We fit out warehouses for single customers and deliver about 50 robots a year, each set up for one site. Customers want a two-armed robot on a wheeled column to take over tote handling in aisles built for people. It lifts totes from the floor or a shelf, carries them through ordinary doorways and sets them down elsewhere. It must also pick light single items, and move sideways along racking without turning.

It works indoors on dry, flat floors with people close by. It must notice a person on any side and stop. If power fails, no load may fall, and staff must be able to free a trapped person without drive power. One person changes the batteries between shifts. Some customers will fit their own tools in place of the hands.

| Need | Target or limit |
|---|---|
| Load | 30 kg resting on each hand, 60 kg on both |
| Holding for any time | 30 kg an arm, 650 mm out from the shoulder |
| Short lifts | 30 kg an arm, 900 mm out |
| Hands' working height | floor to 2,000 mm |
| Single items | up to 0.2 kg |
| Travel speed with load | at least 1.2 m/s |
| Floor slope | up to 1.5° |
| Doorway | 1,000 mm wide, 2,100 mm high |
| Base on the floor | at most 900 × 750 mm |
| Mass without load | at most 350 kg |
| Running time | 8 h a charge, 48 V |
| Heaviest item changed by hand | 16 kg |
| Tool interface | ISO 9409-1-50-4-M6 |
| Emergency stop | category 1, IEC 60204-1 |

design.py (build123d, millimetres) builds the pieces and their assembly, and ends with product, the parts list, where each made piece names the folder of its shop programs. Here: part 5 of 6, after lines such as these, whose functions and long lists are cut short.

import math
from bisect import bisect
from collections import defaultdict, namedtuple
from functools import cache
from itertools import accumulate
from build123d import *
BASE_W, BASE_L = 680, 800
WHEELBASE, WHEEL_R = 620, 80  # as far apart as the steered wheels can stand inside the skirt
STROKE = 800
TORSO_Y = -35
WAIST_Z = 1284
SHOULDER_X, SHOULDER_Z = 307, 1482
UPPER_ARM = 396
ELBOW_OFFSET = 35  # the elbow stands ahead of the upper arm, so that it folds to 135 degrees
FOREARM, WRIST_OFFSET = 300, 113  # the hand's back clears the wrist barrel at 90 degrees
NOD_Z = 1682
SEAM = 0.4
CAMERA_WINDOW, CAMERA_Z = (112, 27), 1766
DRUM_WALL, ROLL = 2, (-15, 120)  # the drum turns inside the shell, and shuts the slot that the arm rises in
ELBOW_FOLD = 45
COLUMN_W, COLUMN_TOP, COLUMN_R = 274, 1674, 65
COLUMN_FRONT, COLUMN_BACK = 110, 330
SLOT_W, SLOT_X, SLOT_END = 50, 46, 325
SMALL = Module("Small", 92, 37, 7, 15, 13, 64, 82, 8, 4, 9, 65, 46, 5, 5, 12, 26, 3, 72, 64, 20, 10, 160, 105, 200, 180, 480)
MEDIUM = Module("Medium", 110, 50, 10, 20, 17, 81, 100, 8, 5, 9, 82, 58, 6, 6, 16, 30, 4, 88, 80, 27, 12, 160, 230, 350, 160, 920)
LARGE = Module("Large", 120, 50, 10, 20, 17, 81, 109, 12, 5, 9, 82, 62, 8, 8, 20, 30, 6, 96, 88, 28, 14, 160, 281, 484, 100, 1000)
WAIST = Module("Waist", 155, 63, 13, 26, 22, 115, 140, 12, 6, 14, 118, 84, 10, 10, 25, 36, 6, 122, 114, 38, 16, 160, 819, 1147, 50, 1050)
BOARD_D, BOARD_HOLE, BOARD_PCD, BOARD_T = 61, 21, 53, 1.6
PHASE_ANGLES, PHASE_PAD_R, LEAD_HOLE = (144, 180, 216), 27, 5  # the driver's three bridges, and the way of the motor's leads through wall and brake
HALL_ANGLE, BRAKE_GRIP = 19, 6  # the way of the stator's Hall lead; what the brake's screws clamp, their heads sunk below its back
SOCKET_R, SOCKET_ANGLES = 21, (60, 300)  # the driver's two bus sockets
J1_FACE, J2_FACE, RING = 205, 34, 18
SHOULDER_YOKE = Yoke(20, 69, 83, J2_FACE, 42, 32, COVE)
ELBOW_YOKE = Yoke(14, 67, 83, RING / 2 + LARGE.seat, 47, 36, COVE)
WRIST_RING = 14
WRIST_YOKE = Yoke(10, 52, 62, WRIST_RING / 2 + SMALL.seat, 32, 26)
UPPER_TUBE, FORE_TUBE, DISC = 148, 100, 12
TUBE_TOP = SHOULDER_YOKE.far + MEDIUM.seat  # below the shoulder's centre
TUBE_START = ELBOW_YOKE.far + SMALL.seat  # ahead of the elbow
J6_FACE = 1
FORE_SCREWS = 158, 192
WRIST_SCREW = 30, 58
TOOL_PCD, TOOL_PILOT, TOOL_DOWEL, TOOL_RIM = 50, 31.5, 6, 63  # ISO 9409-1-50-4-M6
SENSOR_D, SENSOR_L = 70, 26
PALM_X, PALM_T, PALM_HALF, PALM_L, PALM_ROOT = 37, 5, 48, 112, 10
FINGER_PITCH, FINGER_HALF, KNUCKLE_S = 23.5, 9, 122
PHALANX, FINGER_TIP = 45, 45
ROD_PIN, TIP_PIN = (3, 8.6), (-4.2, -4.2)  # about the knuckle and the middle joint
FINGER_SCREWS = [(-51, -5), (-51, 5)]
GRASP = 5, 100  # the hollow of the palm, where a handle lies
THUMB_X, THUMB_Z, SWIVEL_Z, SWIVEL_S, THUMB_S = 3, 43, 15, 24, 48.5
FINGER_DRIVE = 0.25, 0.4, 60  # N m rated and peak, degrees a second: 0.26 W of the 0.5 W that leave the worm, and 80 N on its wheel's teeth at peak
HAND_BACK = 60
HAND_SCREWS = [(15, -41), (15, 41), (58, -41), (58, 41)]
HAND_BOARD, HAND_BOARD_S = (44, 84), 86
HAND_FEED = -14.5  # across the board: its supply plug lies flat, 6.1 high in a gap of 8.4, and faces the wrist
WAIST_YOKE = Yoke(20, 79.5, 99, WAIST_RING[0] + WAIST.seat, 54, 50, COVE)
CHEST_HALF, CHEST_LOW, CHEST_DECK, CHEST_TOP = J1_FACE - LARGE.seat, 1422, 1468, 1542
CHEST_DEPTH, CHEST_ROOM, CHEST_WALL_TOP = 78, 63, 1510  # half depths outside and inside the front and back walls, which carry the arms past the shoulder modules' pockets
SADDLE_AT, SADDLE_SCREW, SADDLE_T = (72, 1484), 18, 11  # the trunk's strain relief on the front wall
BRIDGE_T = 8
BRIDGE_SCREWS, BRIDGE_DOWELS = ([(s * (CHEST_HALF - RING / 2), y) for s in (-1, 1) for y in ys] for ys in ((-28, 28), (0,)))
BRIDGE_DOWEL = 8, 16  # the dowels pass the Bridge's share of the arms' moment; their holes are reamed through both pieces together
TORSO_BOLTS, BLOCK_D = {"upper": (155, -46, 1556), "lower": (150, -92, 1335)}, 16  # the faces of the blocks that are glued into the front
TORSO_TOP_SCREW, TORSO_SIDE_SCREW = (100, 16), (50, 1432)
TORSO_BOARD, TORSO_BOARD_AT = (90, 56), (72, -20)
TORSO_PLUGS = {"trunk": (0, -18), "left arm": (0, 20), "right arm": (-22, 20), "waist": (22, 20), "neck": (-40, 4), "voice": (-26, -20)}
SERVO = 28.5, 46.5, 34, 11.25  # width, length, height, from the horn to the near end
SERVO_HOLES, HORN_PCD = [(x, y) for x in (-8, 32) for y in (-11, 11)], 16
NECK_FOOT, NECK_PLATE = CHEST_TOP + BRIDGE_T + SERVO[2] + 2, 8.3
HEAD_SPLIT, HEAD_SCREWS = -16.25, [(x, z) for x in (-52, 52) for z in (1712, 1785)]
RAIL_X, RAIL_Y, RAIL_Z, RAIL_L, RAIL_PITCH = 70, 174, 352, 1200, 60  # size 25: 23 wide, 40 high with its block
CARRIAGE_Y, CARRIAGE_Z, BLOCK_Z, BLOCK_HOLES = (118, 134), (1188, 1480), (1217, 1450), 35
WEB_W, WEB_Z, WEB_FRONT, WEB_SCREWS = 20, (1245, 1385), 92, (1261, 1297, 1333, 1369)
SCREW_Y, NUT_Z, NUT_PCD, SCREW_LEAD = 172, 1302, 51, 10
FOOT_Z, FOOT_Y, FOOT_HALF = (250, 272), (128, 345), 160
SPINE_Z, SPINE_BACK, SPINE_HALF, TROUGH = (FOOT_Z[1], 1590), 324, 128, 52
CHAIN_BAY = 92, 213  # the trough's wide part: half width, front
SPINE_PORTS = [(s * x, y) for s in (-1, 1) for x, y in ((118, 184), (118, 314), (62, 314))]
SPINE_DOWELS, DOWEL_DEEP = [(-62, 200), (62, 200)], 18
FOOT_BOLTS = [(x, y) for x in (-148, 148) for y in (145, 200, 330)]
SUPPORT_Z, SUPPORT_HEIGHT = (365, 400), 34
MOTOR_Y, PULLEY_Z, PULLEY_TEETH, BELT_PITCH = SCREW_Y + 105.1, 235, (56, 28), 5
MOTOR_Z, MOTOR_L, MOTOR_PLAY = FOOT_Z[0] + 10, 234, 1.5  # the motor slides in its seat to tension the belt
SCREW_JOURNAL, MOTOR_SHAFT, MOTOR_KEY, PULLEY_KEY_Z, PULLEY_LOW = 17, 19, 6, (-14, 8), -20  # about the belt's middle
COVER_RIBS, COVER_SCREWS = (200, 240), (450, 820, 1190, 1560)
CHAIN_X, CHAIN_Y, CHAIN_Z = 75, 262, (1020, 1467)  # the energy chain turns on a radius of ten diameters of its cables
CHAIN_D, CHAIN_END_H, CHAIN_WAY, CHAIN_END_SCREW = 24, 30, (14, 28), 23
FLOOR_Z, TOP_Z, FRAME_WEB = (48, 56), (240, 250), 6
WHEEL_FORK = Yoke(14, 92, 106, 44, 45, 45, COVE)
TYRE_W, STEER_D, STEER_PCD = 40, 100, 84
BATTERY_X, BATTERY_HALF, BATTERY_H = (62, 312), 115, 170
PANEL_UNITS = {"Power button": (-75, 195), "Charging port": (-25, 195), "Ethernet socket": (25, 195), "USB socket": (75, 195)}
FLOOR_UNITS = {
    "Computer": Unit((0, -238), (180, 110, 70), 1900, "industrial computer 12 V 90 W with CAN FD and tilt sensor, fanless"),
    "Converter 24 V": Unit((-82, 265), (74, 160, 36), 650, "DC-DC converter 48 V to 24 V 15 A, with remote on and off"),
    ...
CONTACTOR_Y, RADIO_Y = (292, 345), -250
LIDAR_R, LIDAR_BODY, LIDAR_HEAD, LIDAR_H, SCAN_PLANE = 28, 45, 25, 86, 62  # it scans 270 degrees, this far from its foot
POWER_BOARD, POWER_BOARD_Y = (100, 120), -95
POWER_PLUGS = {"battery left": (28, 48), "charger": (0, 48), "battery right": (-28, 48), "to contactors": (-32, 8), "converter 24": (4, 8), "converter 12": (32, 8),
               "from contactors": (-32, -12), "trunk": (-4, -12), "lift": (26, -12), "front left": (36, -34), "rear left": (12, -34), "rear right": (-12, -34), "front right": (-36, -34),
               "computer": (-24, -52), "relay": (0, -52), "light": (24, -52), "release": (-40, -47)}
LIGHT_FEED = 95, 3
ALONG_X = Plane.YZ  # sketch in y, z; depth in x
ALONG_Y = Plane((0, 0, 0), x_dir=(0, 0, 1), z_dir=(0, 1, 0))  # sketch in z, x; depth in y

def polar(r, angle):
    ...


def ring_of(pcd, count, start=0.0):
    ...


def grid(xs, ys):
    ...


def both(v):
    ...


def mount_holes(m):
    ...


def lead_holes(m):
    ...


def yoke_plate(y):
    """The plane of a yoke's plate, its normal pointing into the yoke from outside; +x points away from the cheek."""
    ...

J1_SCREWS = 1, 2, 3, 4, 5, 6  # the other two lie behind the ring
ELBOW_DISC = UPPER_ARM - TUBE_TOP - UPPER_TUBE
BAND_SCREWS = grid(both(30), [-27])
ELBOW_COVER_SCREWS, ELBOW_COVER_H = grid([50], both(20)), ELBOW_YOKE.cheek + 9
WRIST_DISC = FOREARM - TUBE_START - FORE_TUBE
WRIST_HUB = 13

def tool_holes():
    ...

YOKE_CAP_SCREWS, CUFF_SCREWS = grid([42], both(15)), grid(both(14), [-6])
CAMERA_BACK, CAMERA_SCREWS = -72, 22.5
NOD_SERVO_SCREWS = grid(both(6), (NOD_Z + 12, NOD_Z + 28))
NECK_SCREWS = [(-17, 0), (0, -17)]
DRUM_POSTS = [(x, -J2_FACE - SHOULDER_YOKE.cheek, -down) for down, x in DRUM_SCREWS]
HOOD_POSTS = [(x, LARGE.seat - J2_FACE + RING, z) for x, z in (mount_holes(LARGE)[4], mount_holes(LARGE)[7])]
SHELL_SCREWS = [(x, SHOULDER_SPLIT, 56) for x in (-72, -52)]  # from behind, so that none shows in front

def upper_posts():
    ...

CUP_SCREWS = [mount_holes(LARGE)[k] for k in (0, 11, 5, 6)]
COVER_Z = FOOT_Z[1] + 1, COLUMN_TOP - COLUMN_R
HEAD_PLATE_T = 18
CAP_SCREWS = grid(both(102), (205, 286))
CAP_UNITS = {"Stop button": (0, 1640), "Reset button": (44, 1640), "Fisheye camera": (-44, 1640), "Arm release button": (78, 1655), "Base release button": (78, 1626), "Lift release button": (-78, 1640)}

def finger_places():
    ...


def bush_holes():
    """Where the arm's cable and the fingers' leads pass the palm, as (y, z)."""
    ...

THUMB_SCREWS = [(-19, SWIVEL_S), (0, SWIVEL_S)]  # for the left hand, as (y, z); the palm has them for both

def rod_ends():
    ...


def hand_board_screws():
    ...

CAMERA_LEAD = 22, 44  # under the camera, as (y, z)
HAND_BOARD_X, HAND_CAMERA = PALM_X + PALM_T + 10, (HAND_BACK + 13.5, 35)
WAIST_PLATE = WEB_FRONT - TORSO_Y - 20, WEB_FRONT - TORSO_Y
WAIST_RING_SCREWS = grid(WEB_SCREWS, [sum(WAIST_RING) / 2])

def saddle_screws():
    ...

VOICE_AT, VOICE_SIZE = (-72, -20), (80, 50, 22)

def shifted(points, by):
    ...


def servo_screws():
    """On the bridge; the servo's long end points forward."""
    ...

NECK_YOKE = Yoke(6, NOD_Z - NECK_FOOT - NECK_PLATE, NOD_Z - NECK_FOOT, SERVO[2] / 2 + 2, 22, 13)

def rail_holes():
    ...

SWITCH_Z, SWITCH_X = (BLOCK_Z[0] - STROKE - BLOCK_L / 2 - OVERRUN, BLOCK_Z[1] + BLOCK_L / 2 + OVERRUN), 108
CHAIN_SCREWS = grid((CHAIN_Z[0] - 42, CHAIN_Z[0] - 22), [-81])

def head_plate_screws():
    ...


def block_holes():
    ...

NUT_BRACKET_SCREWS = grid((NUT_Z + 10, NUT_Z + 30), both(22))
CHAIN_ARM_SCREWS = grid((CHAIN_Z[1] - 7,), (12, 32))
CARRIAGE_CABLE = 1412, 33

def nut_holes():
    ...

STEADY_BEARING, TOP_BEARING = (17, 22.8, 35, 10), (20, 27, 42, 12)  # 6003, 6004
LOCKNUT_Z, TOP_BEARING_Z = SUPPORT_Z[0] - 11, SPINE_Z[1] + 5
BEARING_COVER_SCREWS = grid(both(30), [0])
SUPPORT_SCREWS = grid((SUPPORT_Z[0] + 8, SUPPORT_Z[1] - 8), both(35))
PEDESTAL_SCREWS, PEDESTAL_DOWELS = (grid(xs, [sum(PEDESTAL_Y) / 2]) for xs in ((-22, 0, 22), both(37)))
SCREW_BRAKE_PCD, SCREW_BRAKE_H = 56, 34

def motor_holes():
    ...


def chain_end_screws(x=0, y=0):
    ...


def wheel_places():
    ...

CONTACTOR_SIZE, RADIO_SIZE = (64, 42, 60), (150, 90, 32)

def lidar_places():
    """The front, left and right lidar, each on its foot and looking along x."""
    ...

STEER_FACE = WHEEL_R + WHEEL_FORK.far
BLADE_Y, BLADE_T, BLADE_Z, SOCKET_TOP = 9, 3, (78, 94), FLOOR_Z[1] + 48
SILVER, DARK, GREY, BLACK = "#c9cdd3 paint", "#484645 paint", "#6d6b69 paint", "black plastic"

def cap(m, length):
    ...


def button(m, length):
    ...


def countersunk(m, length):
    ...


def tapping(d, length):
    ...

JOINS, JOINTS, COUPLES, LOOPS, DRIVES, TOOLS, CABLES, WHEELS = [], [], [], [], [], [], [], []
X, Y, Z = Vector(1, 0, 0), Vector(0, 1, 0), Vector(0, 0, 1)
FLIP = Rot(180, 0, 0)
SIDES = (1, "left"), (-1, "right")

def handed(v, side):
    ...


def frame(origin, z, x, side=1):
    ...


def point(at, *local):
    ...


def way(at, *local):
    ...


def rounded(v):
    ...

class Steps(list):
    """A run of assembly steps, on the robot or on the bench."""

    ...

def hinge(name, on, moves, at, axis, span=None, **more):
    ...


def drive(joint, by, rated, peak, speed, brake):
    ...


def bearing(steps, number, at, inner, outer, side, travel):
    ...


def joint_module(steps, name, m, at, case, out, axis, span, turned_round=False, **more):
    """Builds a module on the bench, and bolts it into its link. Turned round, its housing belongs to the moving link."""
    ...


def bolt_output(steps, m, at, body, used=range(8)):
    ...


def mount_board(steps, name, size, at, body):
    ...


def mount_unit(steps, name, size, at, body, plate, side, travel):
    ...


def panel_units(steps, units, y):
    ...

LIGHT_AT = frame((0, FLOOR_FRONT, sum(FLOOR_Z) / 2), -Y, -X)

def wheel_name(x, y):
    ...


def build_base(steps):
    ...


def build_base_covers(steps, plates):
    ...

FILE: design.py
# ---------------------------------------------------------------- column and lift
def build_column(steps):
    here, axis, motor_at, wall = Pos(), Pos(0, SCREW_Y), Pos(0, MOTOR_Y, MOTOR_Z), ALONG_Y.location
    bench, spindle, slide, top = Steps(), Steps(), Steps(), SPINE_Z[1]
    foot = bench.put("Column foot", here, "base")
    for pin, places, deep in (("Dowel pin 10x30", SPINE_DOWELS, 16), ("Dowel pin 6x16", PEDESTAL_DOWELS, 9)):
        for p in places:
            bench.put(pin, Pos(*p, FOOT_Z[1] - deep), "base", Z, deep + 2, press=foot)
    motor = bench.add([("Lift motor", motor_at, "base"), ("Lift motor shaft", motor_at, "lift rotor")], Z, 70)
    bench.add([("Motor nut bar", Pos(x, MOTOR_Y, FOOT_Z[0] - 6), "base") for x in both(motor_holes()[0][0])], -Z, 36)
    bench.screw(cap(5, 25), motor_at, motor_holes(), 10, "base")
    steady = bearing(bench, 6003, axis * Pos(0, 0, FOOT_Z[1] - 11), "lift screw", "base", Z, 14)
    _, disc = bench.add([("Screw brake", axis * Pos(0, 0, FOOT_Z[1]), "base"), ("Screw brake disc", axis * Pos(0, 0, FOOT_Z[1]), "lift screw")], Z, 10)
    bench.screw(cap(4, 45), axis, ring_of(SCREW_BRAKE_PCD, 3, 30), FOOT_Z[1] + SCREW_BRAKE_H, "base")
    bench.put("Pedestal", here, "base", Z, 230)
    bench.screw(cap(8, 30), here, PEDESTAL_SCREWS, FOOT_Z[0] + 10, "base", -1)
    bench.put("Spine", here, "base", Z, 230)
    bench.screw(cap(10, 35), here, SPINE_PORTS, FOOT_Z[0] + 12, "base", -1)
    for x in both(RAIL_X):
        bench.put("Rail", Pos(x, RAIL_Y), "base", -Y, 30)
        bench.screw(cap(6, 25), wall, grid(rail_holes()[:-1], [x]), RAIL_Y - 13, "base", -1)
    for z in SWITCH_Z:
        bench.put("Limit switch", Pos(SWITCH_X, RAIL_Y, z), "base", -Y, 30)
        bench.screw(cap(3, 20), wall, grid((z - 8, z + 8), [SWITCH_X - 6]), RAIL_Y - 15, "base", -1)
    anchor = Steps()
    anchor.put("Chain anchor", here, "base")
    anchor.put("Chain end", Pos(-CHAIN_X, CHAIN_Y, CHAIN_Z[0]), "base", Z, 10)
    anchor.screw(tapping(4.2, 13), here, chain_end_screws(-CHAIN_X, CHAIN_Y), CHAIN_Z[0] + 4, "base")
    bench.fit(anchor, "chain anchor", Z, top + 60 - CHAIN_Z[0])
    bench.screw(tapping(4.2, 13), wall, CHAIN_SCREWS, SPINE_BACK, "base")
    screw, nut = spindle.add([("Ball screw", axis, "lift screw"), ("Ball nut", axis, "carriage")])
    spindle.put("Nut bracket", axis, "carriage", Z, 310)
    spindle.screw(cap(6, 25), axis, nut_holes(), NUT_Z - 12, "carriage", -1)
    buffer = spindle.put("Buffer", axis, "base", -Z, 280)
    support, rings = spindle.add([("Screw support", axis, "base"), ("Support rings", axis, "lift screw")], -Z, 200)
    spindle.put("Locknut", axis, "lift screw", -Z, 165)
    spindle.put("Brake key", axis, "lift screw", X, 6, press=screw)
    bench.fit(spindle, "lift spindle", Z, 1400)
    bench.screw(cap(8, 60), wall, SUPPORT_SCREWS, SCREW_Y - 8, "base", -1)
    for z in BLOCK_Z:
        bench.add([("Runner block", Pos(x, RAIL_Y, z), "carriage") for x in both(RAIL_X)], Z, top + 50 - z)
    bench.add([("Rail stop", Pos(x, RAIL_Y, rail_holes()[-1]), "base") for x in both(RAIL_X)], -Y, 12)
    bench.screw(cap(6, 40), wall, grid(rail_holes()[-1:], both(RAIL_X)), RAIL_Y - 28, "base", -1)
    bench.put("Carriage", here, "carriage", -Y, 40)
    slide.put("Chain arm", here, "carriage")
    slide.put("Chain end", Pos(CHAIN_X, CHAIN_Y, CHAIN_Z[1]), "carriage", Z, 10)
    slide.screw(cap(4, 12), here, chain_end_screws(CHAIN_X, CHAIN_Y), CHAIN_Z[1] + 4, "carriage")
    bench.fit(slide, "chain arm", Z, 170)
    bench.screw(cap(5, 20), wall, CHAIN_ARM_SCREWS, CARRIAGE_Y[0] + 6, "carriage", -1)
    bench.screw(cap(6, 16), wall, [p for z in BLOCK_Z for x in both(RAIL_X) for p in shifted(block_holes(), (z, x))], CARRIAGE_Y[0] + 7, "carriage", -1)
    bench.screw(cap(8, 20), wall, NUT_BRACKET_SCREWS, CARRIAGE_Y[0] + 8, "carriage", -1)
    head = bench.put("Head plate", here, "base", Z, 30)
    for p in SPINE_DOWELS:
        bench.put("Dowel pin 10x30", Pos(*p, top - 14), "base", Z, 34, press=head)
    bench.screw(cap(10, 30), here, head_plate_screws(), top + HEAD_PLATE_T - 10, "base")
    floating = bearing(bench, 6004, axis * Pos(0, 0, TOP_BEARING_Z), "lift screw", "base", Z, 20)
    bench.put("Encoder magnet", axis * Pos(0, 0, TOP_BEARING_Z + TOP_BEARING[3]), "lift screw", Z, 6, glue=screw)
    bench.put("Bearing cover", axis * Pos(0, 0, top + HEAD_PLATE_T), "base", Z, 5)
    bench.put("Screw encoder", axis * Pos(0, 0, top + HEAD_PLATE_T + 2), "base", Z, 5)
    bench.screw(button(4, 12), axis, BEARING_COVER_SCREWS, top + HEAD_PLATE_T + 4, "base")
    pulleys = []
    for name, y, body, shaft, d in (("Screw", SCREW_Y, "lift screw", screw, SCREW_JOURNAL), ("Motor", MOTOR_Y, "lift rotor", motor[1], MOTOR_SHAFT)):
        at = Pos(0, y, PULLEY_Z)
        bench.put(f"{name} key", at * Rot(0, 0, 180), body, -X, 6, press=shaft)
        pulleys.append(bench.put(f"{name} pulley", at, body, -Z, 32))
        bench.put("End washer", at * Pos(0, 0, PULLEY_LOW - 4), body, -Z, 6)
        bench.screw(cap(6, 16), at, [(0, 0)], PULLEY_LOW - 4, body, -1)
        bench.put("Set screw M4x6", frame((d / 2 + 5, y, PULLEY_Z - 15), X, Y), body, X, 8)
    belt, = bench.add([("Belt", Pos(0, SCREW_Y, PULLEY_Z), "base")], in_place="wound")
    steps.fit(bench, "column", Z, 60)
    steps.screw(cap(10, 20), here, FOOT_BOLTS, FOOT_Z[1] - 12, "base")
    for piece, rib, side in (("Column front", COVER_RIBS[0], -Y), ("Column back", COVER_RIBS[1], Y)):
        steps.put(piece, here, "base", side, 130)
        for s in both(1):
            steps.screw(countersunk(3, 8), ALONG_X.location, grid([rib], COVER_SCREWS), s * COLUMN_W / 2, "base", s)
    bench = Steps()
    bench.put("Column cap", here, "base")
    panel_units(bench, CAP_UNITS, COLUMN_BACK)
    steps.fit(bench, "column cap", Z, 70)
    steps.screw(button(4, 12), here, CAP_SCREWS, COVER_Z[1] + SEAM + 3, "base")
    JOINS.extend([[buffer, support, "glue"], *([part, screw, "press"] for part in (steady[0], floating[0], disc, rings))])  # both outer rings float in their seats
    JOINTS.append({"name": "lift", "type": "slide", "on": "base", "moves": "carriage", "at": [0, SCREW_Y, NUT_Z], "axis": [0, 0, 1], "range": [-STROKE, 0], "after": {"left J1": 45, "right J1": 45}})  # the elbows are raised to clear the tray
    hinge("lift screw", "base", "lift screw", (0, SCREW_Y, SUPPORT_Z[0]), Z)
    hinge("lift rotor", "base", "lift rotor", (0, MOTOR_Y, MOTOR_Z), Z)
    COUPLES.append({"follows": "lift screw", "drive": "lift", "ratio": -360 / SCREW_LEAD, "between": [screw, nut], "unit": True})
    COUPLES.append({"follows": "lift rotor", "drive": "lift screw", "between": pulleys[::-1], "belt": belt})
    drive("lift", motor, 2600, 7000, 150, True)  # 2.4 and 7.2 N m, 2:1, 10 mm lead, 86 % efficient


# ---------------------------------------------------------------- hand
def build_finger(steps, name, at, palm, bend, side, travel):
    bench, z, link, tip, bar = Steps(), way(at), f"{name} link", f"{name} tip", f"{name} rod"
    a, b = rod_ends()
    base = bench.put("Finger base", at, palm)
    motor, hub = bench.add([("Finger motor", at, palm), ("Finger motor hub", at, link)], way(at, 1, 0, 0), 50)
    phalanx = bench.put("Finger link", at, link, way(at, 1, 0, 0), 20)
    bench.put("Knuckle pin", at * Pos(0, 0, -FINGER_HALF), link, z, 20, press=[phalanx, hub])
    along = way(at, *(b - a).normalized())
    bench.put("Finger rod", Plane(point(at, *a), x_dir=along, z_dir=z).location, bar, along, 60)
    bench.put("Rod pin", at * Pos(*ROD_PIN, -5), palm, z, 12, press=base)
    end = bench.put("Finger tip", at * Pos(PHALANX, 0), tip, way(at, 1, 0, 0), 18)
    bench.put("Joint pin", at * Pos(PHALANX, 0, -FINGER_HALF), link, z, 20, press=phalanx)
    bench.put("Rod pin", at * Pos(*b) * Pos(0, 0, -5), tip, z, 16, press=end)
    JOINS.append([motor, base, "glue"])
    steps.fit(bench, name, side, travel)
    steps.screw(cap(2.5, 10), at * ALONG_Y.location, [(v, u) for u, v in FINGER_SCREWS], -3, palm)
    hinge(name, palm, link, at.position, z, (0, bend))
    hinge(tip, link, tip, point(at, PHALANX, 0), z, (-2, 100))
    hinge(bar, palm, bar, point(at, *a), z, (-2, 100))
    LOOPS.append({"between": [bar, tip], "at": rounded(point(at, *b)), "axis": rounded(z)})
    drive(name, (motor, hub), *FINGER_DRIVE, True)  # no brake: its worm locks itself


def build_hand(steps, side, hand, flange):
    """From the tool flange, given for the left arm."""
    body, at = f"{hand} hand", frame(flange, -Y, X, side)
    spot = lambda x, s, z: Vector(flange) + Vector(x, -s, z)
    out, back = X * side, at * ALONG_X.location
    palm = steps.put("Palm", at, body, -Y, 10)
    steps.put("Dowel pin 6x16", Pos(handed(spot(0, -6, TOOL_PCD / 2), side)) * Rot(90, 0, 0), body, -Y, 18, press=palm)
    steps.screw(cap(6, 12), at, tool_holes(), 4, body)
    for p in bush_holes():
        steps.put("Cable bush", back * Pos(*p, PALM_X), body, out, 7, glue=palm)
    for k, name in enumerate(("little finger", "ring finger", "middle finger", "index finger")):
        build_finger(steps, f"{hand} {name}", frame(handed(spot(PALM_X - FINGER_HALF, KNUCKLE_S, finger_places()[k]), side), Z * -side, -Y), body, 75, -out, 30)
    swivel, carrier, bench = frame(spot(THUMB_X, SWIVEL_S, SWIVEL_Z), -Y, Z, side), f"{hand} thumb carrier", Steps()
    base = bench.put(f"Thumb base {hand}", at, body)
    motor, hub = bench.add([("Finger motor", swivel, body), ("Finger motor hub", swivel, carrier)], Z, 40)
    arm = bench.put("Thumb carrier", swivel, carrier, Z, 45)
    bench.put("Knuckle pin", swivel * Pos(0, 0, -FINGER_HALF), carrier, Y, 20, press=[arm, hub])
    for u, v in FINGER_SCREWS:
        bench.put("Insert M2.5", swivel * Pos(THUMB_Z - SWIVEL_Z + u, v, THUMB_S - SWIVEL_S - FINGER_HALF), carrier, -Y, 6, press=arm)
    build_finger(bench, f"{hand} thumb", frame(handed(spot(THUMB_X, THUMB_S, THUMB_Z), side), X, Z), carrier, 60, -Y, 20)
    JOINS.append([motor, base, "glue"])
    steps.fit(bench, f"{hand} thumb unit", -out, 80)
    steps.screw(tapping(2.9, 13), back, [(side * y, s) for y, s in THUMB_SCREWS], PALM_X + PALM_T, body)
    hinge(f"{hand} thumb swivel", body, carrier, swivel.position, Y * -side, (0, 90))
    drive(f"{hand} thumb swivel", (motor, hub), *FINGER_DRIVE, True)  # no brake: its worm locks itself
    steps.put(f"Palm cover {hand}", at, body, -out, 60)
    bench, (x, s) = Steps(), HAND_CAMERA
    bench.put("Hand back", at, body)
    bench.put("Hand board", frame(spot(HAND_BOARD_X, HAND_BOARD_S, 0), -X, -Y, side), body, -out, 14)
    bench.screw(tapping(2.2, 6.5), back, hand_board_screws(), HAND_BOARD_X - BOARD_T, body, -1)
    steps.fit(bench, f"{hand} hand back", out, 10)
    steps.screw(tapping(2.9, 16), back, [(y, s) for s, y in HAND_SCREWS], PALM_X + PALM_T + 3, body)
    steps.put(f"Hand camera {hand}", frame(spot(x, s, 0), -Y, Z, side), body, out, 30)
    steps.screw(cap(3, 10), at, grid([x], both(CAMERA_SCREWS)), s - 5, body, -1)
    TOOLS.append({"on": palm, "at": rounded(handed(spot(*GRASP, 0), side)), "payload_kg": 30})


# ---------------------------------------------------------------- arm
SHOULDER = Vector(SHOULDER_X, TORSO_Y, SHOULDER_Z)
ELBOW = SHOULDER + Vector(0, -ELBOW_OFFSET, -UPPER_ARM)
WRIST = ELBOW - Y * FOREARM
J7_CENTRE = WRIST - Y * WRIST_OFFSET
TOOL_FLANGE = J7_CENTRE - Y * (WRIST_YOKE.far + SENSOR_L)
FITTED = {}


def cover_screws(steps, piece, places, body):
    for at, out in places:
        steps.screw(piece, Plane(at, z_dir=out).location, [(0, 0)], 0, body)

def build_forearm(side, hand, j4):
    steps, out = Steps(), X * side
    elbow, forearm, wrist, palm = (f"{hand} {part}" for part in ("elbow", "forearm", "wrist", "hand"))
    j5, j6, j7 = j4 * yoke_plate(ELBOW_YOKE).location, frame(WRIST + X * J6_FACE, X, -Y, side), frame(J7_CENTRE + Z * WRIST_YOKE.centre, Z, -Y, side)
    bracket, centre, middle = frame(WRIST, Y, X, side), Pos(handed(WRIST, side)), Pos(handed(ELBOW, side))
    steps.put("Forearm tube", frame(ELBOW - Y * TUBE_START, Y, X, side), forearm)
    FITTED[hand, 5] = joint_module(steps, f"{hand} J5", SMALL, j5, forearm, elbow, Y * -side, (-170, 170), True)
    steps.put("Elbow yoke", j4, elbow, Y, 8)
    bolt_output(steps, SMALL, j5, elbow)
    steps.put("Wrist bracket", bracket, forearm, -Y, 8)
    steps.screw(cap(4, 20), bracket, mount_holes(SMALL), WRIST_DISC - DISC, forearm, -1)
    FITTED[hand, 6] = joint_module(steps, f"{hand} J6", SMALL, j6, forearm, wrist, -X, (-90, 90))
    steps.put("Wrist link", frame(WRIST, X, -Y, side), wrist, out, 8)
    bolt_output(steps, SMALL, j6, wrist)
    FITTED[hand, 7] = joint_module(steps, f"{hand} J7", SMALL, j7, wrist, palm, Z * -side, (-90, 90))
    steps.put("Wrist cover upper", centre, wrist, Z, 55)
    steps.put(f"Wrist cover lower {hand}", centre, wrist, -Z, 55)
    steps.screw(tapping(2.9, 25), centre, grid(both(WRIST_SCREW[0]), [-WRIST_SCREW[1]]), -WRIST_RING / 2 - 3, wrist, -1)
    bench, plate = Steps(), j7 * yoke_plate(WRIST_YOKE).location
    bench.put("Wrist yoke", j7, palm)
    bench.put("Force sensor", plate * FLIP, palm, -Y, 8)
    bench.screw(cap(6, 12), plate, tool_holes(), 4, palm)
    bench.put("Wrist cuff", j7, palm, -Y, 40)
    bench.screw(cap(2.5, 10), j7 * ALONG_X.location, CUFF_SCREWS, WRIST_YOKE.far + 3, palm)
    build_hand(bench, side, hand, TOOL_FLANGE)
    steps.fit(bench, f"{hand} hand", Z, 110)
    bolt_output(steps, SMALL, j7, palm)
    steps.put("Wrist cap", j7, palm, Z, 16)
    steps.screw(cap(2.5, 10), j7, YOKE_CAP_SCREWS, WRIST_YOKE.cheek + 4, palm)
    for piece, s in (("Forearm cover", 1), ("Forearm cover mirrored", -1)):
        steps.put(piece, middle, forearm, X * s, 120)
        steps.screw(button(3, 8), middle * ALONG_X.location, [(-d, 0) for d in FORE_SCREWS], s * (SMALL.can / 2 + 8.5), forearm, s)
    return steps


def build_arm(steps, side, hand, j1):
    shoulder, yoke, upper, elbow = (f"{hand} {part}" for part in ("shoulder", "shoulder yoke", "upper arm", "elbow"))
    out, centre, joint = X * side, Pos(handed(SHOULDER, side)), Pos(handed(ELBOW + Y * ELBOW_OFFSET, side))
    j2, j4 = frame(SHOULDER - Y * J2_FACE, -Y, -Z, side), frame(ELBOW + X * ELBOW_YOKE.centre, X, -Y, side)
    j3, spot = j2 * yoke_plate(SHOULDER_YOKE).location, lambda at: handed(SHOULDER + Vector(at), side)
    steps.put("Shoulder bracket", frame(SHOULDER, -Y, X, side), shoulder, out, 40)
    bolt_output(steps, LARGE, j1, shoulder, J1_SCREWS)
    FITTED[hand, 2] = joint_module(steps, f"{hand} J2", LARGE, j2, shoulder, yoke, Y * -side, ROLL)
    steps.put(f"Shoulder hood {hand}", centre, shoulder, Y, 100)
    cover_screws(steps, cap(5, 10), [(spot(at) + Y * 3, Y) for at in HOOD_POSTS], shoulder)
    bench = Steps()
    bench.put("Upper arm tube", frame(SHOULDER - Z * TUBE_TOP, Z, -X, side), upper)
    FITTED[hand, 3] = joint_module(bench, f"{hand} J3", MEDIUM, j3, upper, yoke, Z * side, (-170, 170), True, after={f"{hand} J1": 45, f"{hand} J4": -90})  # bent, the arm would swing its hand into the other
    bench.put("Shoulder yoke", j2, yoke, Z, 8)
    bolt_output(bench, MEDIUM, j3, yoke)
    bench.put("Elbow bracket", joint, upper, -Z, 8)
    bench.screw(cap(5, 20), joint, mount_holes(MEDIUM), ELBOW_DISC - DISC, upper, -1)
    bench.put("Elbow band", Pos(handed(ELBOW, side)), upper, -Y, 60)
    bench.screw(button(3, 10), joint, BAND_SCREWS, ELBOW_DISC - DISC - 3, upper, -1)
    FITTED[hand, 4] = joint_module(bench, f"{hand} J4", LARGE, j4, upper, elbow, -X, (-90, ELBOW_FOLD))
    cup = frame(ELBOW - X * RING / 2, -X, -Y, side)
    bench.put("Elbow cup", cup, upper, -out, 60)
    bench.screw(cap(5, 10), cup, CUP_SCREWS, 3, upper)
    bench.fit(build_forearm(side, hand, j4), f"{hand} forearm", out, 130)
    bolt_output(bench, LARGE, j4, elbow)
    bench.put("Elbow cover", j4, elbow, out, 70)
    bench.screw(button(3, 10), j4, ELBOW_COVER_SCREWS, ELBOW_YOKE.cheek + 3, elbow)
    for piece, s in (("Upper arm front", -1), ("Upper arm back", 1)):
        bench.put(f"{piece} {hand}", centre, upper, Vector(0, s, 0.7 * (s < 0)).normalized(), 110)
        for at, direction, wall in upper_posts():
            if direction.Y * s > 0:
                cover_screws(bench, button(3, 8 if wall < 6 else 10), [(spot(at + direction * 4), handed(direction, side))], upper)
    steps.fit(bench, f"{hand} arm", -Y, 200)
    bolt_output(steps, LARGE, j2, yoke)
    steps.put("Shoulder drum", centre, yoke, -Y, 120)
    cover_screws(steps, button(3, 10), [(spot(at) - Y * 3, -Y) for at in DRUM_POSTS], yoke)
    steps.put(f"Shoulder shell {hand}", centre, shoulder, -Y, 100)
    cover_screws(steps, tapping(2.9, 13), [(spot(at) + Y * (2.8 - SEAM), Y) for at in SHELL_SCREWS], shoulder)


# ---------------------------------------------------------------- waist, chest and head
def build_head(steps):
    centre, yaw, nod = Pos(0, TORSO_Y), frame((0, TORSO_Y, NECK_FOOT), Z, -Y), frame((NECK_YOKE.centre, TORSO_Y, NOD_Z), X, Z)
    bench, wall = Steps(), centre * ALONG_Y.location
    steps.put("Neck post", frame(nod.position, X, -Z), "neck", Z, 10)
    steps.screw(cap(2, 10), yaw, ring_of(HORN_PCD, 4, 45), NECK_PLATE, "neck")
    steps.put("Neck cover", centre, "neck", Z, 110)
    steps.screw(cap(3, 10), centre, NECK_SCREWS, NECK_FOOT + NECK_PLATE + 3, "neck")
    bench.put("Head frame", centre, "head")
    servo = bench.add([("Neck servo", nod, "head"), ("Servo horn", nod, "neck")], Y, 10)
    bench.screw(cap(2.5, 8), wall, [(z, x) for x, z in NOD_SERVO_SCREWS], HEAD_SPLIT - 2, "head", -1)
    bench.put("Head camera", frame((0, TORSO_Y + CAMERA_BACK, CAMERA_Z), -Y, X), "head", -Y, 10)
    bench.screw(cap(3, 8), wall, grid([CAMERA_Z], both(CAMERA_SCREWS)), CAMERA_BACK + 4, "head")
    steps.fit(bench, "head frame", Z, 40)
    steps.screw(cap(2, 6), nod, ring_of(HORN_PCD, 4, 45), 4.2, "neck")
    front = steps.put("Head front", centre, "head", -Y, 90)
    steps.put("Face plate", centre, "head", -Y, 12, glue=front)
    steps.put("Head back", centre, "head", Y, 70)
    steps.screw(tapping(2.9, 16), wall, [(z, x) for x, z in HEAD_SCREWS], HEAD_SPLIT + 5, "head")
    hinge("neck pitch", "neck", "head", nod.position, X, (-40, 40))
    drive("neck pitch", servo, 2, 4, 90, False)


def build_torso(steps):
    centre, pitch = Pos(0, TORSO_Y), frame((WAIST_YOKE.centre, TORSO_Y, WAIST_Z), X, Z)
    yaw, deck, neck = pitch * yoke_plate(WAIST_YOKE).location, centre * Pos(0, 0, CHEST_TOP + BRIDGE_T), frame((0, TORSO_Y, NECK_FOOT), Z, -Y)
    bench = Steps()
    bench.put("Waist plate", centre, "carriage")
    bench.put("Waist ring", centre, "carriage", -Y, 10)
    bench.screw(cap(8, 25), centre * ALONG_Y.location, WAIST_RING_SCREWS, WAIST_PLATE[1] - 9, "carriage")
    steps.fit(bench, "waist bracket", -Y, 20)
    steps.screw(cap(10, 40), centre * ALONG_Y.location, grid(WEB_SCREWS, both(SLOT_X)), WAIST_PLATE[0], "carriage", -1)
    FITTED["pitch"] = joint_module(steps, "waist pitch", WAIST, pitch, "carriage", "waist", X, (0, 30))
    bench, top = Steps(), Steps()
    chest = bench.put("Chest frame", centre, "torso")
    for p in BRIDGE_DOWELS:
        bench.put("Dowel pin {}x{}".format(*BRIDGE_DOWEL), deck * Pos(*p, -BRIDGE_DOWEL[1]), "torso", Z, 10, press=chest)
    FITTED["yaw"] = joint_module(bench, "waist yaw", WAIST, yaw, "torso", "waist", Z, (-20, 20), True)
    bench.put("Waist yoke", pitch, "waist", -Z, 8)
    bolt_output(bench, WAIST, yaw, "waist")
    for side, hand in SIDES:
        FITTED[hand, 1] = joint_module(bench, f"{hand} J1", LARGE, frame((J1_FACE, TORSO_Y, SHOULDER_Z), X, Y, side), "torso", f"{hand} shoulder", -X, (-170, 170))
    top.put("Bridge", centre * Pos(0, 0, CHEST_TOP), "torso")
    servo = top.add([("Neck servo", neck, "torso"), ("Servo horn", neck, "neck")], Z, 10)
    top.screw(cap(2.5, 12), centre, servo_screws(), CHEST_TOP, "torso", -1)
    mount_unit(top, "Voice module", VOICE_SIZE, deck * Pos(*VOICE_AT), "torso", BRIDGE_T, Z, 10)
    mount_board(top, "Torso board", TORSO_BOARD, deck * Pos(*TORSO_BOARD_AT), "torso")
    bench.fit(top, "bridge", Z, 10)
    bench.screw(cap(5, 16), deck, BRIDGE_SCREWS, 0, "torso")
    steps.fit(bench, "chest", X, 150)
    bolt_output(steps, WAIST, pitch, "waist")
    steps.put("Cable saddle", centre * frame((SADDLE_AT[0], -CHEST_DEPTH, SADDLE_AT[1]), -Y, X), "torso", -Y, 10)
    steps.screw(cap(4, 20), centre * ALONG_Y.location, saddle_screws(), -CHEST_DEPTH - SADDLE_T, "torso", -1)
    hinge("neck yaw", "torso", "neck", neck.position, Z, (-80, 80))
    drive("neck yaw", servo, 2, 4, 90, False)
    for side, hand in SIDES:
        steps.put(f"Torso back {hand}", centre, "torso", X * side, 230)
        steps.screw(button(4, 10), deck, [(side * TORSO_TOP_SCREW[0], TORSO_TOP_SCREW[1])], 3, "torso")
        steps.screw(button(4, 10), centre * ALONG_X.location, [TORSO_SIDE_SCREW], side * (CHEST_HALF + 3), "torso", side)
    front = Steps()
    shield = front.put("Torso front", centre, "torso")
    for piece in ("Chevron", "Collar", *(f"Torso block {level} {hand}" for level in TORSO_BOLTS for _, hand in SIDES)):
        front.put(piece, centre, "torso", Y, 150, glue=shield)
    steps.fit(front, "torso front", -Y, 90)
    for x, y, z in TORSO_BOLTS.values():
        steps.screw(tapping(2.9, 13), centre * ALONG_Y.location, grid([z], both(x)), y + 3, "torso")
    build_head(steps)
    for side, hand in SIDES:
        build_arm(steps, side, hand, FITTED[hand, 1].at)


def build_robot():
    steps = Steps()
    plates = build_base(steps)
    build_column(steps)
    build_base_covers(steps, plates)
    build_torso(steps)
    return steps


# ================================================================ cables
BUS, BUS_BEND = 3.4, SOCKET_R / 2  # the bus from driver to driver, loose FEP cores side by side that are free to twist in the centre tubes: thickness, bend radius
BUS_RISE = 9  # of its loop over a module's cap
TRUNK = {"plus": (7.5, -7.8, "red rubber"), "control": (6, 0, "grey rubber"), "minus": (7.5, 7.8, "black rubber")}  # diameter, place across the chain, colour
Terminal = namedtuple("Terminal", "body at out")
WAYS = {  # the corners of each lead; its ties are left out
    "left arm": [(69, -13, 1570), (70, -14, 1530)],
    "right arm": [(20, -8, 1568), (-68, -13, 1582), (-70, -14, 1530)],
    "waist yaw": [(55, -92, 1562), (38, -99, 1537)],
    "waist pitch": [(-58, 9, 1536), (-77, 26, 1399), (-104, -9, 1364)],
    "voice": [(30, -82, 1570)],
    "neck pitch": [(5, -10, 1578), (7, -14, 1649), (8, -12, 1700)],
    "head camera": [(-18, -14, 1575), (-8, -15, 1640), (-8, -15, 1738), (0, -60, 1742)],
    "charger": [(-17, 211, 175), (-15, 196, 173), (29, -130, 158)],
    "to contactors": [(-58, 0, 149), (-36, -7, 194), (-23, 168, 154), (-14, 263, 144)],
    "from contactors": [(-11, 345, 165), (-10, 200, 150), (-8, 100, 152), (-30, -109, 190)],
    "converter 24": [(4, -85, 115), (-10, 100, 115), (-18, 190, 118)],
    "converter 12": [(25, -79, 97), (8, 0, 113), (6, 171, 111)],
    "lift driver": [(39, -63, 107), (34, 132, 126), (34, 177, 130)],
    "lift motor": [(85, 247, 500), (70, 262, 540), (0, 276, 545)],
    "braking resistor": [(117, 292, 159), (115, 340, 172)],
    "screw brake": [(25, 185, 140), (30, 140, 140), (100, 140, 215), (100, 146, 290)],
    "limit switch 1": [(35, 176, 138), (36, 161, 154), (98, 151, 247), (102, 160, 300)],
    "limit switch 2": [(26, 185, 154), (30, 152, 154), (110, 140, 205), (109, 148, 290), (116, 160, 340), (116, 160, 1440)],
    "safety relay": [(-17, -126, 175), (14, 105, 174), (20, 190, 168), (46, 298, 170)],
    "stop button": [(98, 262, 200), (102, 256, 245), (105, 256, 300), (108, 254, 1560), (108, 254, 1630), (20, 256, 1640)],
    "power button": [(-76, 316, 195)],
    "front left": [(35, -135, 118), (37, -193, 147), (79, -208, 170), (134, -228, 200)],
    "front right": [(-32, -140, 101), (-37, -179, 146), (-102, -213, 187), (-136, -228, 204)],
    "rear left": [(11, -129, 140), (14, 100, 135), (14, 195, 135), (90, 213, 200), (150, 213, 200)],
    "rear right": [(-60, -117, 115), (-26, 98, 105), (-26, 172, 114), (-68, 196, 167), (-150, 227, 224)],
    "computer": [(-20, -155, 110), (-20, -175, 141), (-27, -184, 142)],
    "light": [(24, -147, 115), (14, -178, 122), (-20, -190, 160), (-105, -215, 160), (-108, -330, 75), (-108, -388, 75)],
    "lidar": [(33, -294, 139)],
    "Ethernet": [(8, -170, 165), (2, 0, 180), (0, 170, 172), (15, 320, 175)],
    "USB": [(16, -170, 160), (16, 0, 175), (16, 170, 158), (60, 300, 178)],
    "fisheye": [(-8, -170, 162), (-13, 0, 176), (-20, 170, 161), (-99, 230, 178), (-104, 242, 295), (-110, 250, 1560), (-102, 248, 1628)],
    "screw encoder": [(108, 242, 200), (105, 244, 300), (108, 246, 1560), (108, 246, 1630)],
    "front lidar": [(-5, -297, 128), (30, -200, 155), (29, -2, 180), (22, 171, 158), (68, 291, 173)],
    "left lidar": [(260, 356, 224), (232, 364, 213), (152, 361, 202)],
    "right lidar": [(-266, 356, 222), (-227, 373, 221), (-128, 346, 217), (19, 343, 203)],
    "release battery": [(-109, 348, 154)],
    "release buttons": [(-70, 300, 175), (-92, 274, 201), (-102, 258, 300), (-112, 256, 1560), (-105, 256, 1626)],
    "between release buttons": [(-55, 285, 1649), (55, 277, 1649)],
    "arm release": [(-44, 314, 152), (-32, 189, 130), (-29, 92, 115), (-42, -111, 135)],
    "lift release": [(-29, 313, 202), (19, 305, 163)],
    "plus in base": [(-26, 54, 124), (-21, 167, 124), (-78, 234, 187), (-85, 240, 287), (-77, 252, 399)],
    "control in base": [(-20, 56, 140), (-30, 189, 145), (-83, 250, 190), (-83, 250, 300), (-75, 262, 400)],
    "minus in base": [(-35, 8, 145), (-31, 198, 156), (-76, 253, 216), (-81, 258, 288), (-86, 269, 409)],
    "plus at waist": [(58, 86, 1392), (95, 41, 1346)],
    "control at waist": [(66, 100, 1399), (97, 43, 1333)],
    "minus at waist": [(72, 100, 1380), (96, 50, 1310)]}
TRUNK_LOOP = [(103, 10, -4), (103, -56, -4), (98, -90, 80)]  # from the waist's pitch axis: the trunk hangs in a loop past it, clear of the yoke


def cable(d, corners, finish="black rubber"):
    """A cable through corners (body, point), each rounded to three diameters, or (body, point, radius)."""
    points = [Vector(corner[1]) for corner in corners]
    legs = [(b - a).normalized() for a, b in zip(points, points[1:])]
    through = [(corners[0][0], points[0], legs[0])]
    for (body, _, *radius), p, a, b in zip(corners[1:], points[1:], legs, legs[1:]):
        turn, r = math.radians(a.get_angle(b)), max([d * BUS_BEND / BUS, *radius])
        start, inward, count = p - a * (r * math.tan(turn / 2)), (b - a * a.dot(b)) / max(math.sin(turn), 1e-9), math.ceil(turn / 0.55)
        for t in (turn * k / max(count, 1) for k in range(count + 1)):
            through.append((body, start + a * (r * math.sin(t)) + inward * (r - r * math.cos(t)), a * math.cos(t) + inward * math.sin(t)))
    through.append((corners[-1][0], points[-1], legs[-1]))
    kept = [q for q, following in zip(through, through[1:]) if (following[1] - q[1]).length > 0.3] + through[-1:]
    CABLES.append({"d": d, "finish": finish, "through": [[body, rounded(p), rounded(heading)] for body, p, heading in kept]})


def twin(corners, across):
    """A finger motor's two leads, power and sensor, side by side."""
    legs = [(b - a).normalized() for (_, a), (_, b) in zip(corners, corners[1:])]
    across, sides = (across - legs[0] * across.dot(legs[0])).normalized() * 0.75, []
    for before, after in zip(legs[:1] + legs, legs + legs[-1:]):
        mitre = (before + after).normalized()
        sides.append(across - before * (across.dot(mitre) / before.dot(mitre)))
        across -= mitre * (2 * across.dot(mitre))
    for s in both(1):
        cable(1.3, [(body, p + side * s) for (body, p), side in zip(corners, sides)])


def on(body, *points, origin=(0, 0, 0), side=1):
    return [(body, handed(Vector(origin) + Vector(p), side)) for p in points]


def lead(name, d, a, b, finish="black rubber", bodies=()):
    """A cable that leaves two terminals straight, and takes its way between them."""
    corners = WAYS.get(name, [])
    middle = list(zip([*bodies, *[b.body] * len(corners)], corners))
    straight = 3.2 * d + 1.1
    cable(d, [(a.body, a.at), (a.body, a.at + a.out * straight), *middle, (b.body, b.at + b.out * straight), (b.body, b.at)], finish)


def socket(fit, toward):
    """That of a driver's two bus sockets which lies more toward a direction: its place on the board, and above the cap."""
    x, y = max((polar(SOCKET_R, angle) for angle in SOCKET_ANGLES), key=lambda p: way(fit.at, *p, 0).dot(toward))
    return [(fit.case, point(fit.at, x, y, z)) for z in (-fit.m.board - BOARD_T, -fit.m.length - BUS_RISE)]


def through_bore(fit, toward):
    """From a socket over the cap, and into the centre tube."""
    return [*socket(fit, toward), (fit.case, point(fit.at, 0, 0, -fit.m.length - BUS_RISE))]


def module_leads(fit):
    """Three phases of 2 mm2 in PTFE, the five cores of the Hall sensors, and the brake's pair."""
    m, back = fit.m, -fit.m.back - fit.m.brake
    for angle, hole in zip((*PHASE_ANGLES, HALL_ANGLE), lead_holes(m)):
        bend = [(*hole, back - 3)] if math.hypot(*hole) > PHASE_PAD_R + 2 else []
        cable(2.3, [(fit.case, point(fit.at, *p)) for p in [(*hole, 1 - m.wall), *bend, (*polar(PHASE_PAD_R, angle), -m.board)]], "grey plastic" if angle == HALL_ANGLE else "orange plastic")
    cable(1.6, [(fit.case, point(fit.at, 0, 5 - BOARD_D / 2, z)) for z in (back, -m.board)], "red plastic")


def arm_cables(side, hand):
    j1, j2, j3, j4, j5, j6, j7 = (FITTED[hand, k] for k in range(1, 8))
    out, palm = X * side, j7.out
    shoulder, elbow, wrist = ((lambda body, *points, origin=origin: on(body, *points, origin=origin, side=side)) for origin in (SHOULDER, ELBOW, WRIST))
    across, down = -J2_FACE - SHOULDER_YOKE.cheek - 3, 4.5 - SHOULDER_YOKE.near
    cable(BUS, [*through_bore(j1, -Z), *shoulder(j1.out, (-68.5, 0, 0), (-76, 0, 46), (-76, 54, 46), (-53, 95, -6), (-33, 100, -9)), *socket(j2, -out)[::-1]])
    cable(BUS, [*through_bore(j2, out), *shoulder(j2.out, (0, across, 0), (0, across, down), (0, 0, down)), *through_bore(j3, out)[::-1]])
    cable(BUS, [*socket(j3, -out), *elbow(j4.case, (-25, 31, 125), (-25, 31, 40), (-69, 31, 40)), *socket(j4, Z)[::-1]])
    y = ELBOW_YOKE
    across, ahead_by = y.centre + y.cheek + 3.5, 4 - y.near
    cable(BUS, [*through_bore(j4, -Z), *elbow(j4.out, (across, 0, 0), (across, ahead_by, 0), (14, ahead_by, 0), (0, ahead_by - 14, 0)), *through_bore(j5, Z)[::-1]])
    gap, back = WRIST_DISC - DISC - 9, J6_FACE - SMALL.length - BUS_RISE
    cable(BUS, [*socket(j5, -Z), *wrist(j6.case, (-8, 88, 0), (-8, gap, 0), (-57, gap, 0), (-67, 38, 0), (back, 38, 0)), *socket(j6, Z)[::-1]])
    across, low = J6_FACE + WRIST_HUB + 2.5, WRIST_YOKE.centre - SMALL.length - BUS_RISE
    cable(BUS, [*through_bore(j6, -Z), *wrist(j6.out, (across, 0, 0), (across, -62, -24), (10, -75, -32), (10, -75, low)), *socket(j7, out)[::-1]])
    top, sensor = WRIST_YOKE.centre + WRIST_YOKE.cheek + 2.8, -WRIST_YOKE.far - SENSOR_L / 2
    cable(BUS, [*through_bore(j7, -out), *on(palm, (0, 0, top), (0, sensor, top), (0, sensor, SENSOR_D / 2), origin=J7_CENTRE, side=side)])
    spots = lambda *points, body=palm: on(body, *((x, -s, z) for x, s, z in points), origin=TOOL_FLANGE, side=side)
    board, near = HAND_BOARD_X - BOARD_T, HAND_BOARD_S - HAND_BOARD[0] / 2
    feed = HAND_FEED * side
    cable(3, spots((5.4, -5, 0), (5.4, PALM_ROOT + 3.5, 0), (board - 1, PALM_ROOT + 3.5, 0), (board - 3, 40, feed), (board - 3, near, feed)))
    z, s = CAMERA_LEAD
    cable(3, spots((HAND_BACK + 1, s, z), (board - 1.5, s, z), (board - 1.5, near + 2, z)))
    lead_s, over = KNUCKLE_S - 42.1, PALM_X + PALM_T + 2.2
    for z in finger_places():  # each with a loop of slack, so that the hand's back lifts off
        loop = z - math.copysign(10, z)
        twin(spots((PALM_X - FINGER_HALF, lead_s, z), (over, lead_s, z), (over, PALM_L - 4, z), (over, PALM_L - 4, loop), (over, lead_s + 11, loop), (board, lead_s + 4, z)), Z)
    tail = THUMB_Z - 42.1
    twin([*spots((THUMB_X, THUMB_S, tail), (THUMB_X, 64.5, tail), body=f"{hand} thumb carrier"), *spots((10, 62, -8), (22, 50, -4), (board - 3, 50, 3), (board - 1, near + 2, 8))], out)
    twin(spots((THUMB_X, SWIVEL_S, SWIVEL_Z - 41), (THUMB_X, SWIVEL_S, -36), (THUMB_X + 4, 42, -33), (28, 45, -6), (board - 3, 46, -2), (board - 1, near + 2, -1)), out)


def bus_terminal(fit, toward):
    (body, a), (_, b) = socket(fit, toward)
    return Terminal(body, a, (b - a).normalized())


def torso_cables():
    level = CHEST_TOP + BRIDGE_T
    plug = lambda name: Terminal("torso", Vector(*TORSO_BOARD_AT, level + 6 + BOARD_T) + Vector(TORSO_PLUGS[name]) + Y * TORSO_Y, Z)
    spot = lambda body, at, out: Terminal(body, Vector(at) + Y * TORSO_Y, out)
    for _, hand in SIDES:
        lead(f"{hand} arm", BUS, plug(f"{hand} arm"), bus_terminal(FITTED[hand, 1], Z))
    lead("waist yaw", BUS, plug("waist"), bus_terminal(FITTED["yaw"], -Y))
    lead("waist pitch", BUS, bus_terminal(FITTED["yaw"], Y), bus_terminal(FITTED["pitch"], Y), bodies=["torso"] * 3)
    voice = VOICE_AT[0] + VOICE_SIZE[0] / 2
    lead("voice", 3, plug("voice"), spot("torso", (voice, VOICE_AT[1] - 20, level + 10), X))
    lead("neck yaw", 2.5, plug("neck"), spot("torso", (SERVO[0] / 2, -22, level + 17), X), "red plastic")
    lead("neck pitch", 2.5, spot("torso", (6, SERVO[3], level + 16), Y), spot("head", (8, SERVO[0] / 2, NOD_Z + 28), Y), "red plastic", ["torso", "neck", "neck"])
    lead("head camera", 3.5, spot("torso", (voice, VOICE_AT[1] + 18, level + 12), X), spot("head", (0, CAMERA_BACK, CAMERA_Z), Y), bodies=["torso", "neck", "neck"])
    return Terminal("torso", plug("trunk").at + Vector(0, -8, 5), -Y)


def base_cables(torso):
    spot = lambda at, out=Z: Terminal("base", Vector(at), out)
    plug = lambda name: spot(Vector(0, POWER_BOARD_Y, FLOOR_Z[1] + 6 + BOARD_T) + Vector(POWER_PLUGS[name]))
    top = lambda name, x, y: spot(Vector(*FLOOR_UNITS[name].at, FLOOR_Z[1] + FLOOR_UNITS[name].size[2]) + Vector(x, y))
    stud = lambda k, x: spot((x, CONTACTOR_Y[k], FLOOR_Z[1] + CONTACTOR_SIZE[2]))
    terminal = lambda k, v: spot((CONTACTOR_SIZE[0] / 2 - 6, CONTACTOR_Y[k] + v, FLOOR_Z[1] + 12))
    rear = lambda units, name, y: spot((units[name][0], y - 36, units[name][1]), -Y)
    for side, hand in SIDES:
        for pole, finish in zip(both(1), ("red rubber", "black rubber")):
            blade, pin = Vector(side * (BATTERY_X[0] - 13), -pole * side * BLADE_Y, SOCKET_TOP), plug(f"battery {hand}").at + Vector(4 * pole, 1.5)
            cable(5.5, on("base", blade, (blade.X, blade.Y, 140), (pin.X, pin.Y, 140), pin), finish)
    lead("charger", 6, rear(PANEL_UNITS, "Charging port", BASE_L / 2), plug("charger"), "red rubber")
    lead("to contactors", 7, plug("to contactors"), stud(0, -11), "red rubber")
    lead("between contactors", 7, stud(0, 11), stud(1, 11), "red rubber")
    lead("from contactors", 7, stud(1, -11), plug("from contactors"), "red rubber")
    lead("converter 24", 6, plug("converter 24"), top("Converter 24 V", 18, -60))
    lead("converter 12", 6, plug("converter 12"), top("Converter 12 V", 6, -4))
    lead("lift driver", 6, plug("lift"), top("Lift driver", -18, -30))
    lead("lift motor", 7, top("Lift driver", 6, 10), spot((0, MOTOR_Y, MOTOR_Z + MOTOR_L)), "orange rubber")
    lead("braking resistor", 4, top("Lift driver", 31, 44), top("Braking resistor", 31, 0))
    lead("screw brake", 3, top("Lift driver", 18, -44), spot((33, SCREW_Y, FOOT_Z[1] + 20), X))
    for k, z in enumerate(SWITCH_Z):
        lead(f"limit switch {k + 1}", 3, top("Lift driver", 31, -44 + 10 * k), spot((SWITCH_X - 5, RAIL_Y - 7, z - 13), -Z))
    lead("safety relay", 4, plug("relay"), top("Safety relay", -31, 0))
    for k in range(2):
        for name, z, v in (("coil", 135, 10), ("mirror contact", 110, -10)):
            lead(f"{name} {k + 1}", 3, spot((FLOOR_UNITS["Safety relay"].at[0] - 37, FLOOR_UNITS["Safety relay"].at[1] + 20 * k - 10, z), -X), terminal(k, v))
    lead("stop button", 4, top("Safety relay", 18, 0), rear(CAP_UNITS, "Stop button", COLUMN_BACK), "yellow rubber")
    lead("reset button", 3, rear(CAP_UNITS, "Reset button", COLUMN_BACK), Terminal("base", rear(CAP_UNITS, "Stop button", COLUMN_BACK).at + X * 5, -Y), "yellow rubber")
    tail = lambda k, v: spot(point(lidar_places()[k].location, -LIDAR_R, v, 20), -lidar_places()[k].x_dir)
    lead("front lidar", 4, tail(0, -7), top("Safety relay", -6, -10), "yellow rubber")
    lead("left lidar", 4, tail(1, 7), top("Safety relay", 18, 12), "yellow rubber")
    lead("right lidar", 4, tail(2, -7), top("Safety relay", -18, 12), "yellow rubber")
    lead("release battery", 3, top("Converter 24 V", -18, 60), top("Release battery", -31, 0), "red rubber")
    arms, base, lift = (rear(CAP_UNITS, f"{what} release button", COLUMN_BACK) for what in ("Arm", "Base", "Lift"))
    lead("release buttons", 4, top("Release battery", 18, 0), lift, "red rubber")
    lead("between release buttons", 3, spot(lift.at + X * 5, -Y), arms, "red rubber")
    lead("base release button", 3, spot(arms.at + X * 5, -Y), base, "red rubber")
    lead("arm release", 3, top("Release battery", 31, 0), plug("release"), "red rubber")
    lead("lift release", 3, top("Release battery", 6, 0), top("Lift driver", -31, 30), "red rubber")
    lead("screw encoder", 3, top("Lift driver", 31, -6), spot((19, SCREW_Y, SPINE_Z[1] + HEAD_PLATE_T + 14), X))
    lead("power button", 3, top("Converter 24 V", 6, 50), rear(PANEL_UNITS, "Power button", BASE_L / 2))
    lead("remote", 3, top("Converter 24 V", 31, -20), top("Converter 12 V", -17, 23))
    for x, y in wheel_places():
        name, side, end = wheel_name(x, y), math.copysign(1, x), math.copysign(1, y)
        facing = Vector(-side, -0.5 * end).normalized()
        lead(name, 5, plug(name), spot(Vector(x, y, TOP_Z[0] - 24) + facing * STEER_D / 2, facing))
        fork, over, outside = f"{name} fork", WHEEL_R + WHEEL_FORK.near - 6, -WHEEL_FORK.centre - WHEEL_FORK.cheek - 6
        cable(4, on("base", (5.9, 0, TOP_Z[0] - 10), (0, 0, STEER_FACE + 22), origin=(abs(x), y, 0), side=side)
              + on(fork, (0, 0, over), (outside, 0, over), (outside, 0, WHEEL_R), (17 - WHEEL_FORK.centre, 0, WHEEL_R), origin=(abs(x), y, 0), side=side))
    lead("computer", 5, plug("computer"), top("Computer", -38, 40))
    lead("light", 3, plug("light"), spot(point(LIGHT_AT, *LIGHT_FEED, 6 + BOARD_T), -Y))
    lead("lidar", 4, top("Computer", 45, -40), tail(0, 7))
    lead("radio", 4, top("Computer", -75, -20), spot((-62, RADIO_Y, TOP_Z[0] - RADIO_SIZE[2]), -Z))
    lead("Ethernet", 4, top("Computer", 15, 10), rear(PANEL_UNITS, "Ethernet socket", BASE_L / 2), "blue rubber")
    lead("USB", 4, top("Computer", 45, 10), rear(PANEL_UNITS, "USB socket", BASE_L / 2))
    lead("fisheye", 4, top("Computer", -15, 10), rear(CAP_UNITS, "Fisheye camera", COLUMN_BACK))
    trunk_cables(plug("trunk"), torso)


def chain_loop(y):
    """From the energy chain's fixed end over its bend to its moving end."""
    fixed, moving = (z + CHAIN_END_H for z in CHAIN_Z)
    return [("base", (-CHAIN_X, y, fixed)), *(("carriage", (x, y, moving + CHAIN_X + 1), CHAIN_X) for x in both(CHAIN_X)), ("carriage", (CHAIN_X, y, moving))]


def trunk_cables(start, end):
    """Two cores of 10 mm2 and a control cable, side by side in an energy chain, in a loop round the waist, and under a saddle on the chest."""
    cable(CHAIN_D, chain_loop(CHAIN_Y), BLACK)  # the chain, bought with its end brackets, is drawn round and without its links
    (z, x), (across, level) = CARRIAGE_CABLE, SADDLE_AT
    for name, (d, off, finish) in TRUNK.items():
        y, first, last, straight = CHAIN_Y + off, start.at + X * off - Y * 4 * (not off), end.at + X * off, 3.2 * d + 1.1
        saddle = [(across + off, TORSO_Y - CHEST_DEPTH - 4, v) for v in (level - 45, last.Z)]
        cable(d, [*on("base", first, first + start.out * straight, *WAYS[f"{name} in base"]), *chain_loop(y),
                  *on("carriage", (CHAIN_X, y, z - off), (x, CHAIN_BAY[1], z - off), (x, WEB_FRONT + 8, z - off)),
                  *on("carriage", *WAYS[f"{name} at waist"]), *on("waist", *TRUNK_LOOP, origin=(off, TORSO_Y, WAIST_Z)), *on("torso", *saddle, last)], finish)


def lay_cables():
    """Most are cables of several cores, with a plug at each end; the plugs are left out"""
    for fit in FITTED.values():
        module_leads(fit)
    for side, hand in SIDES:
        arm_cables(side, hand)
    base_cables(torso_cables())
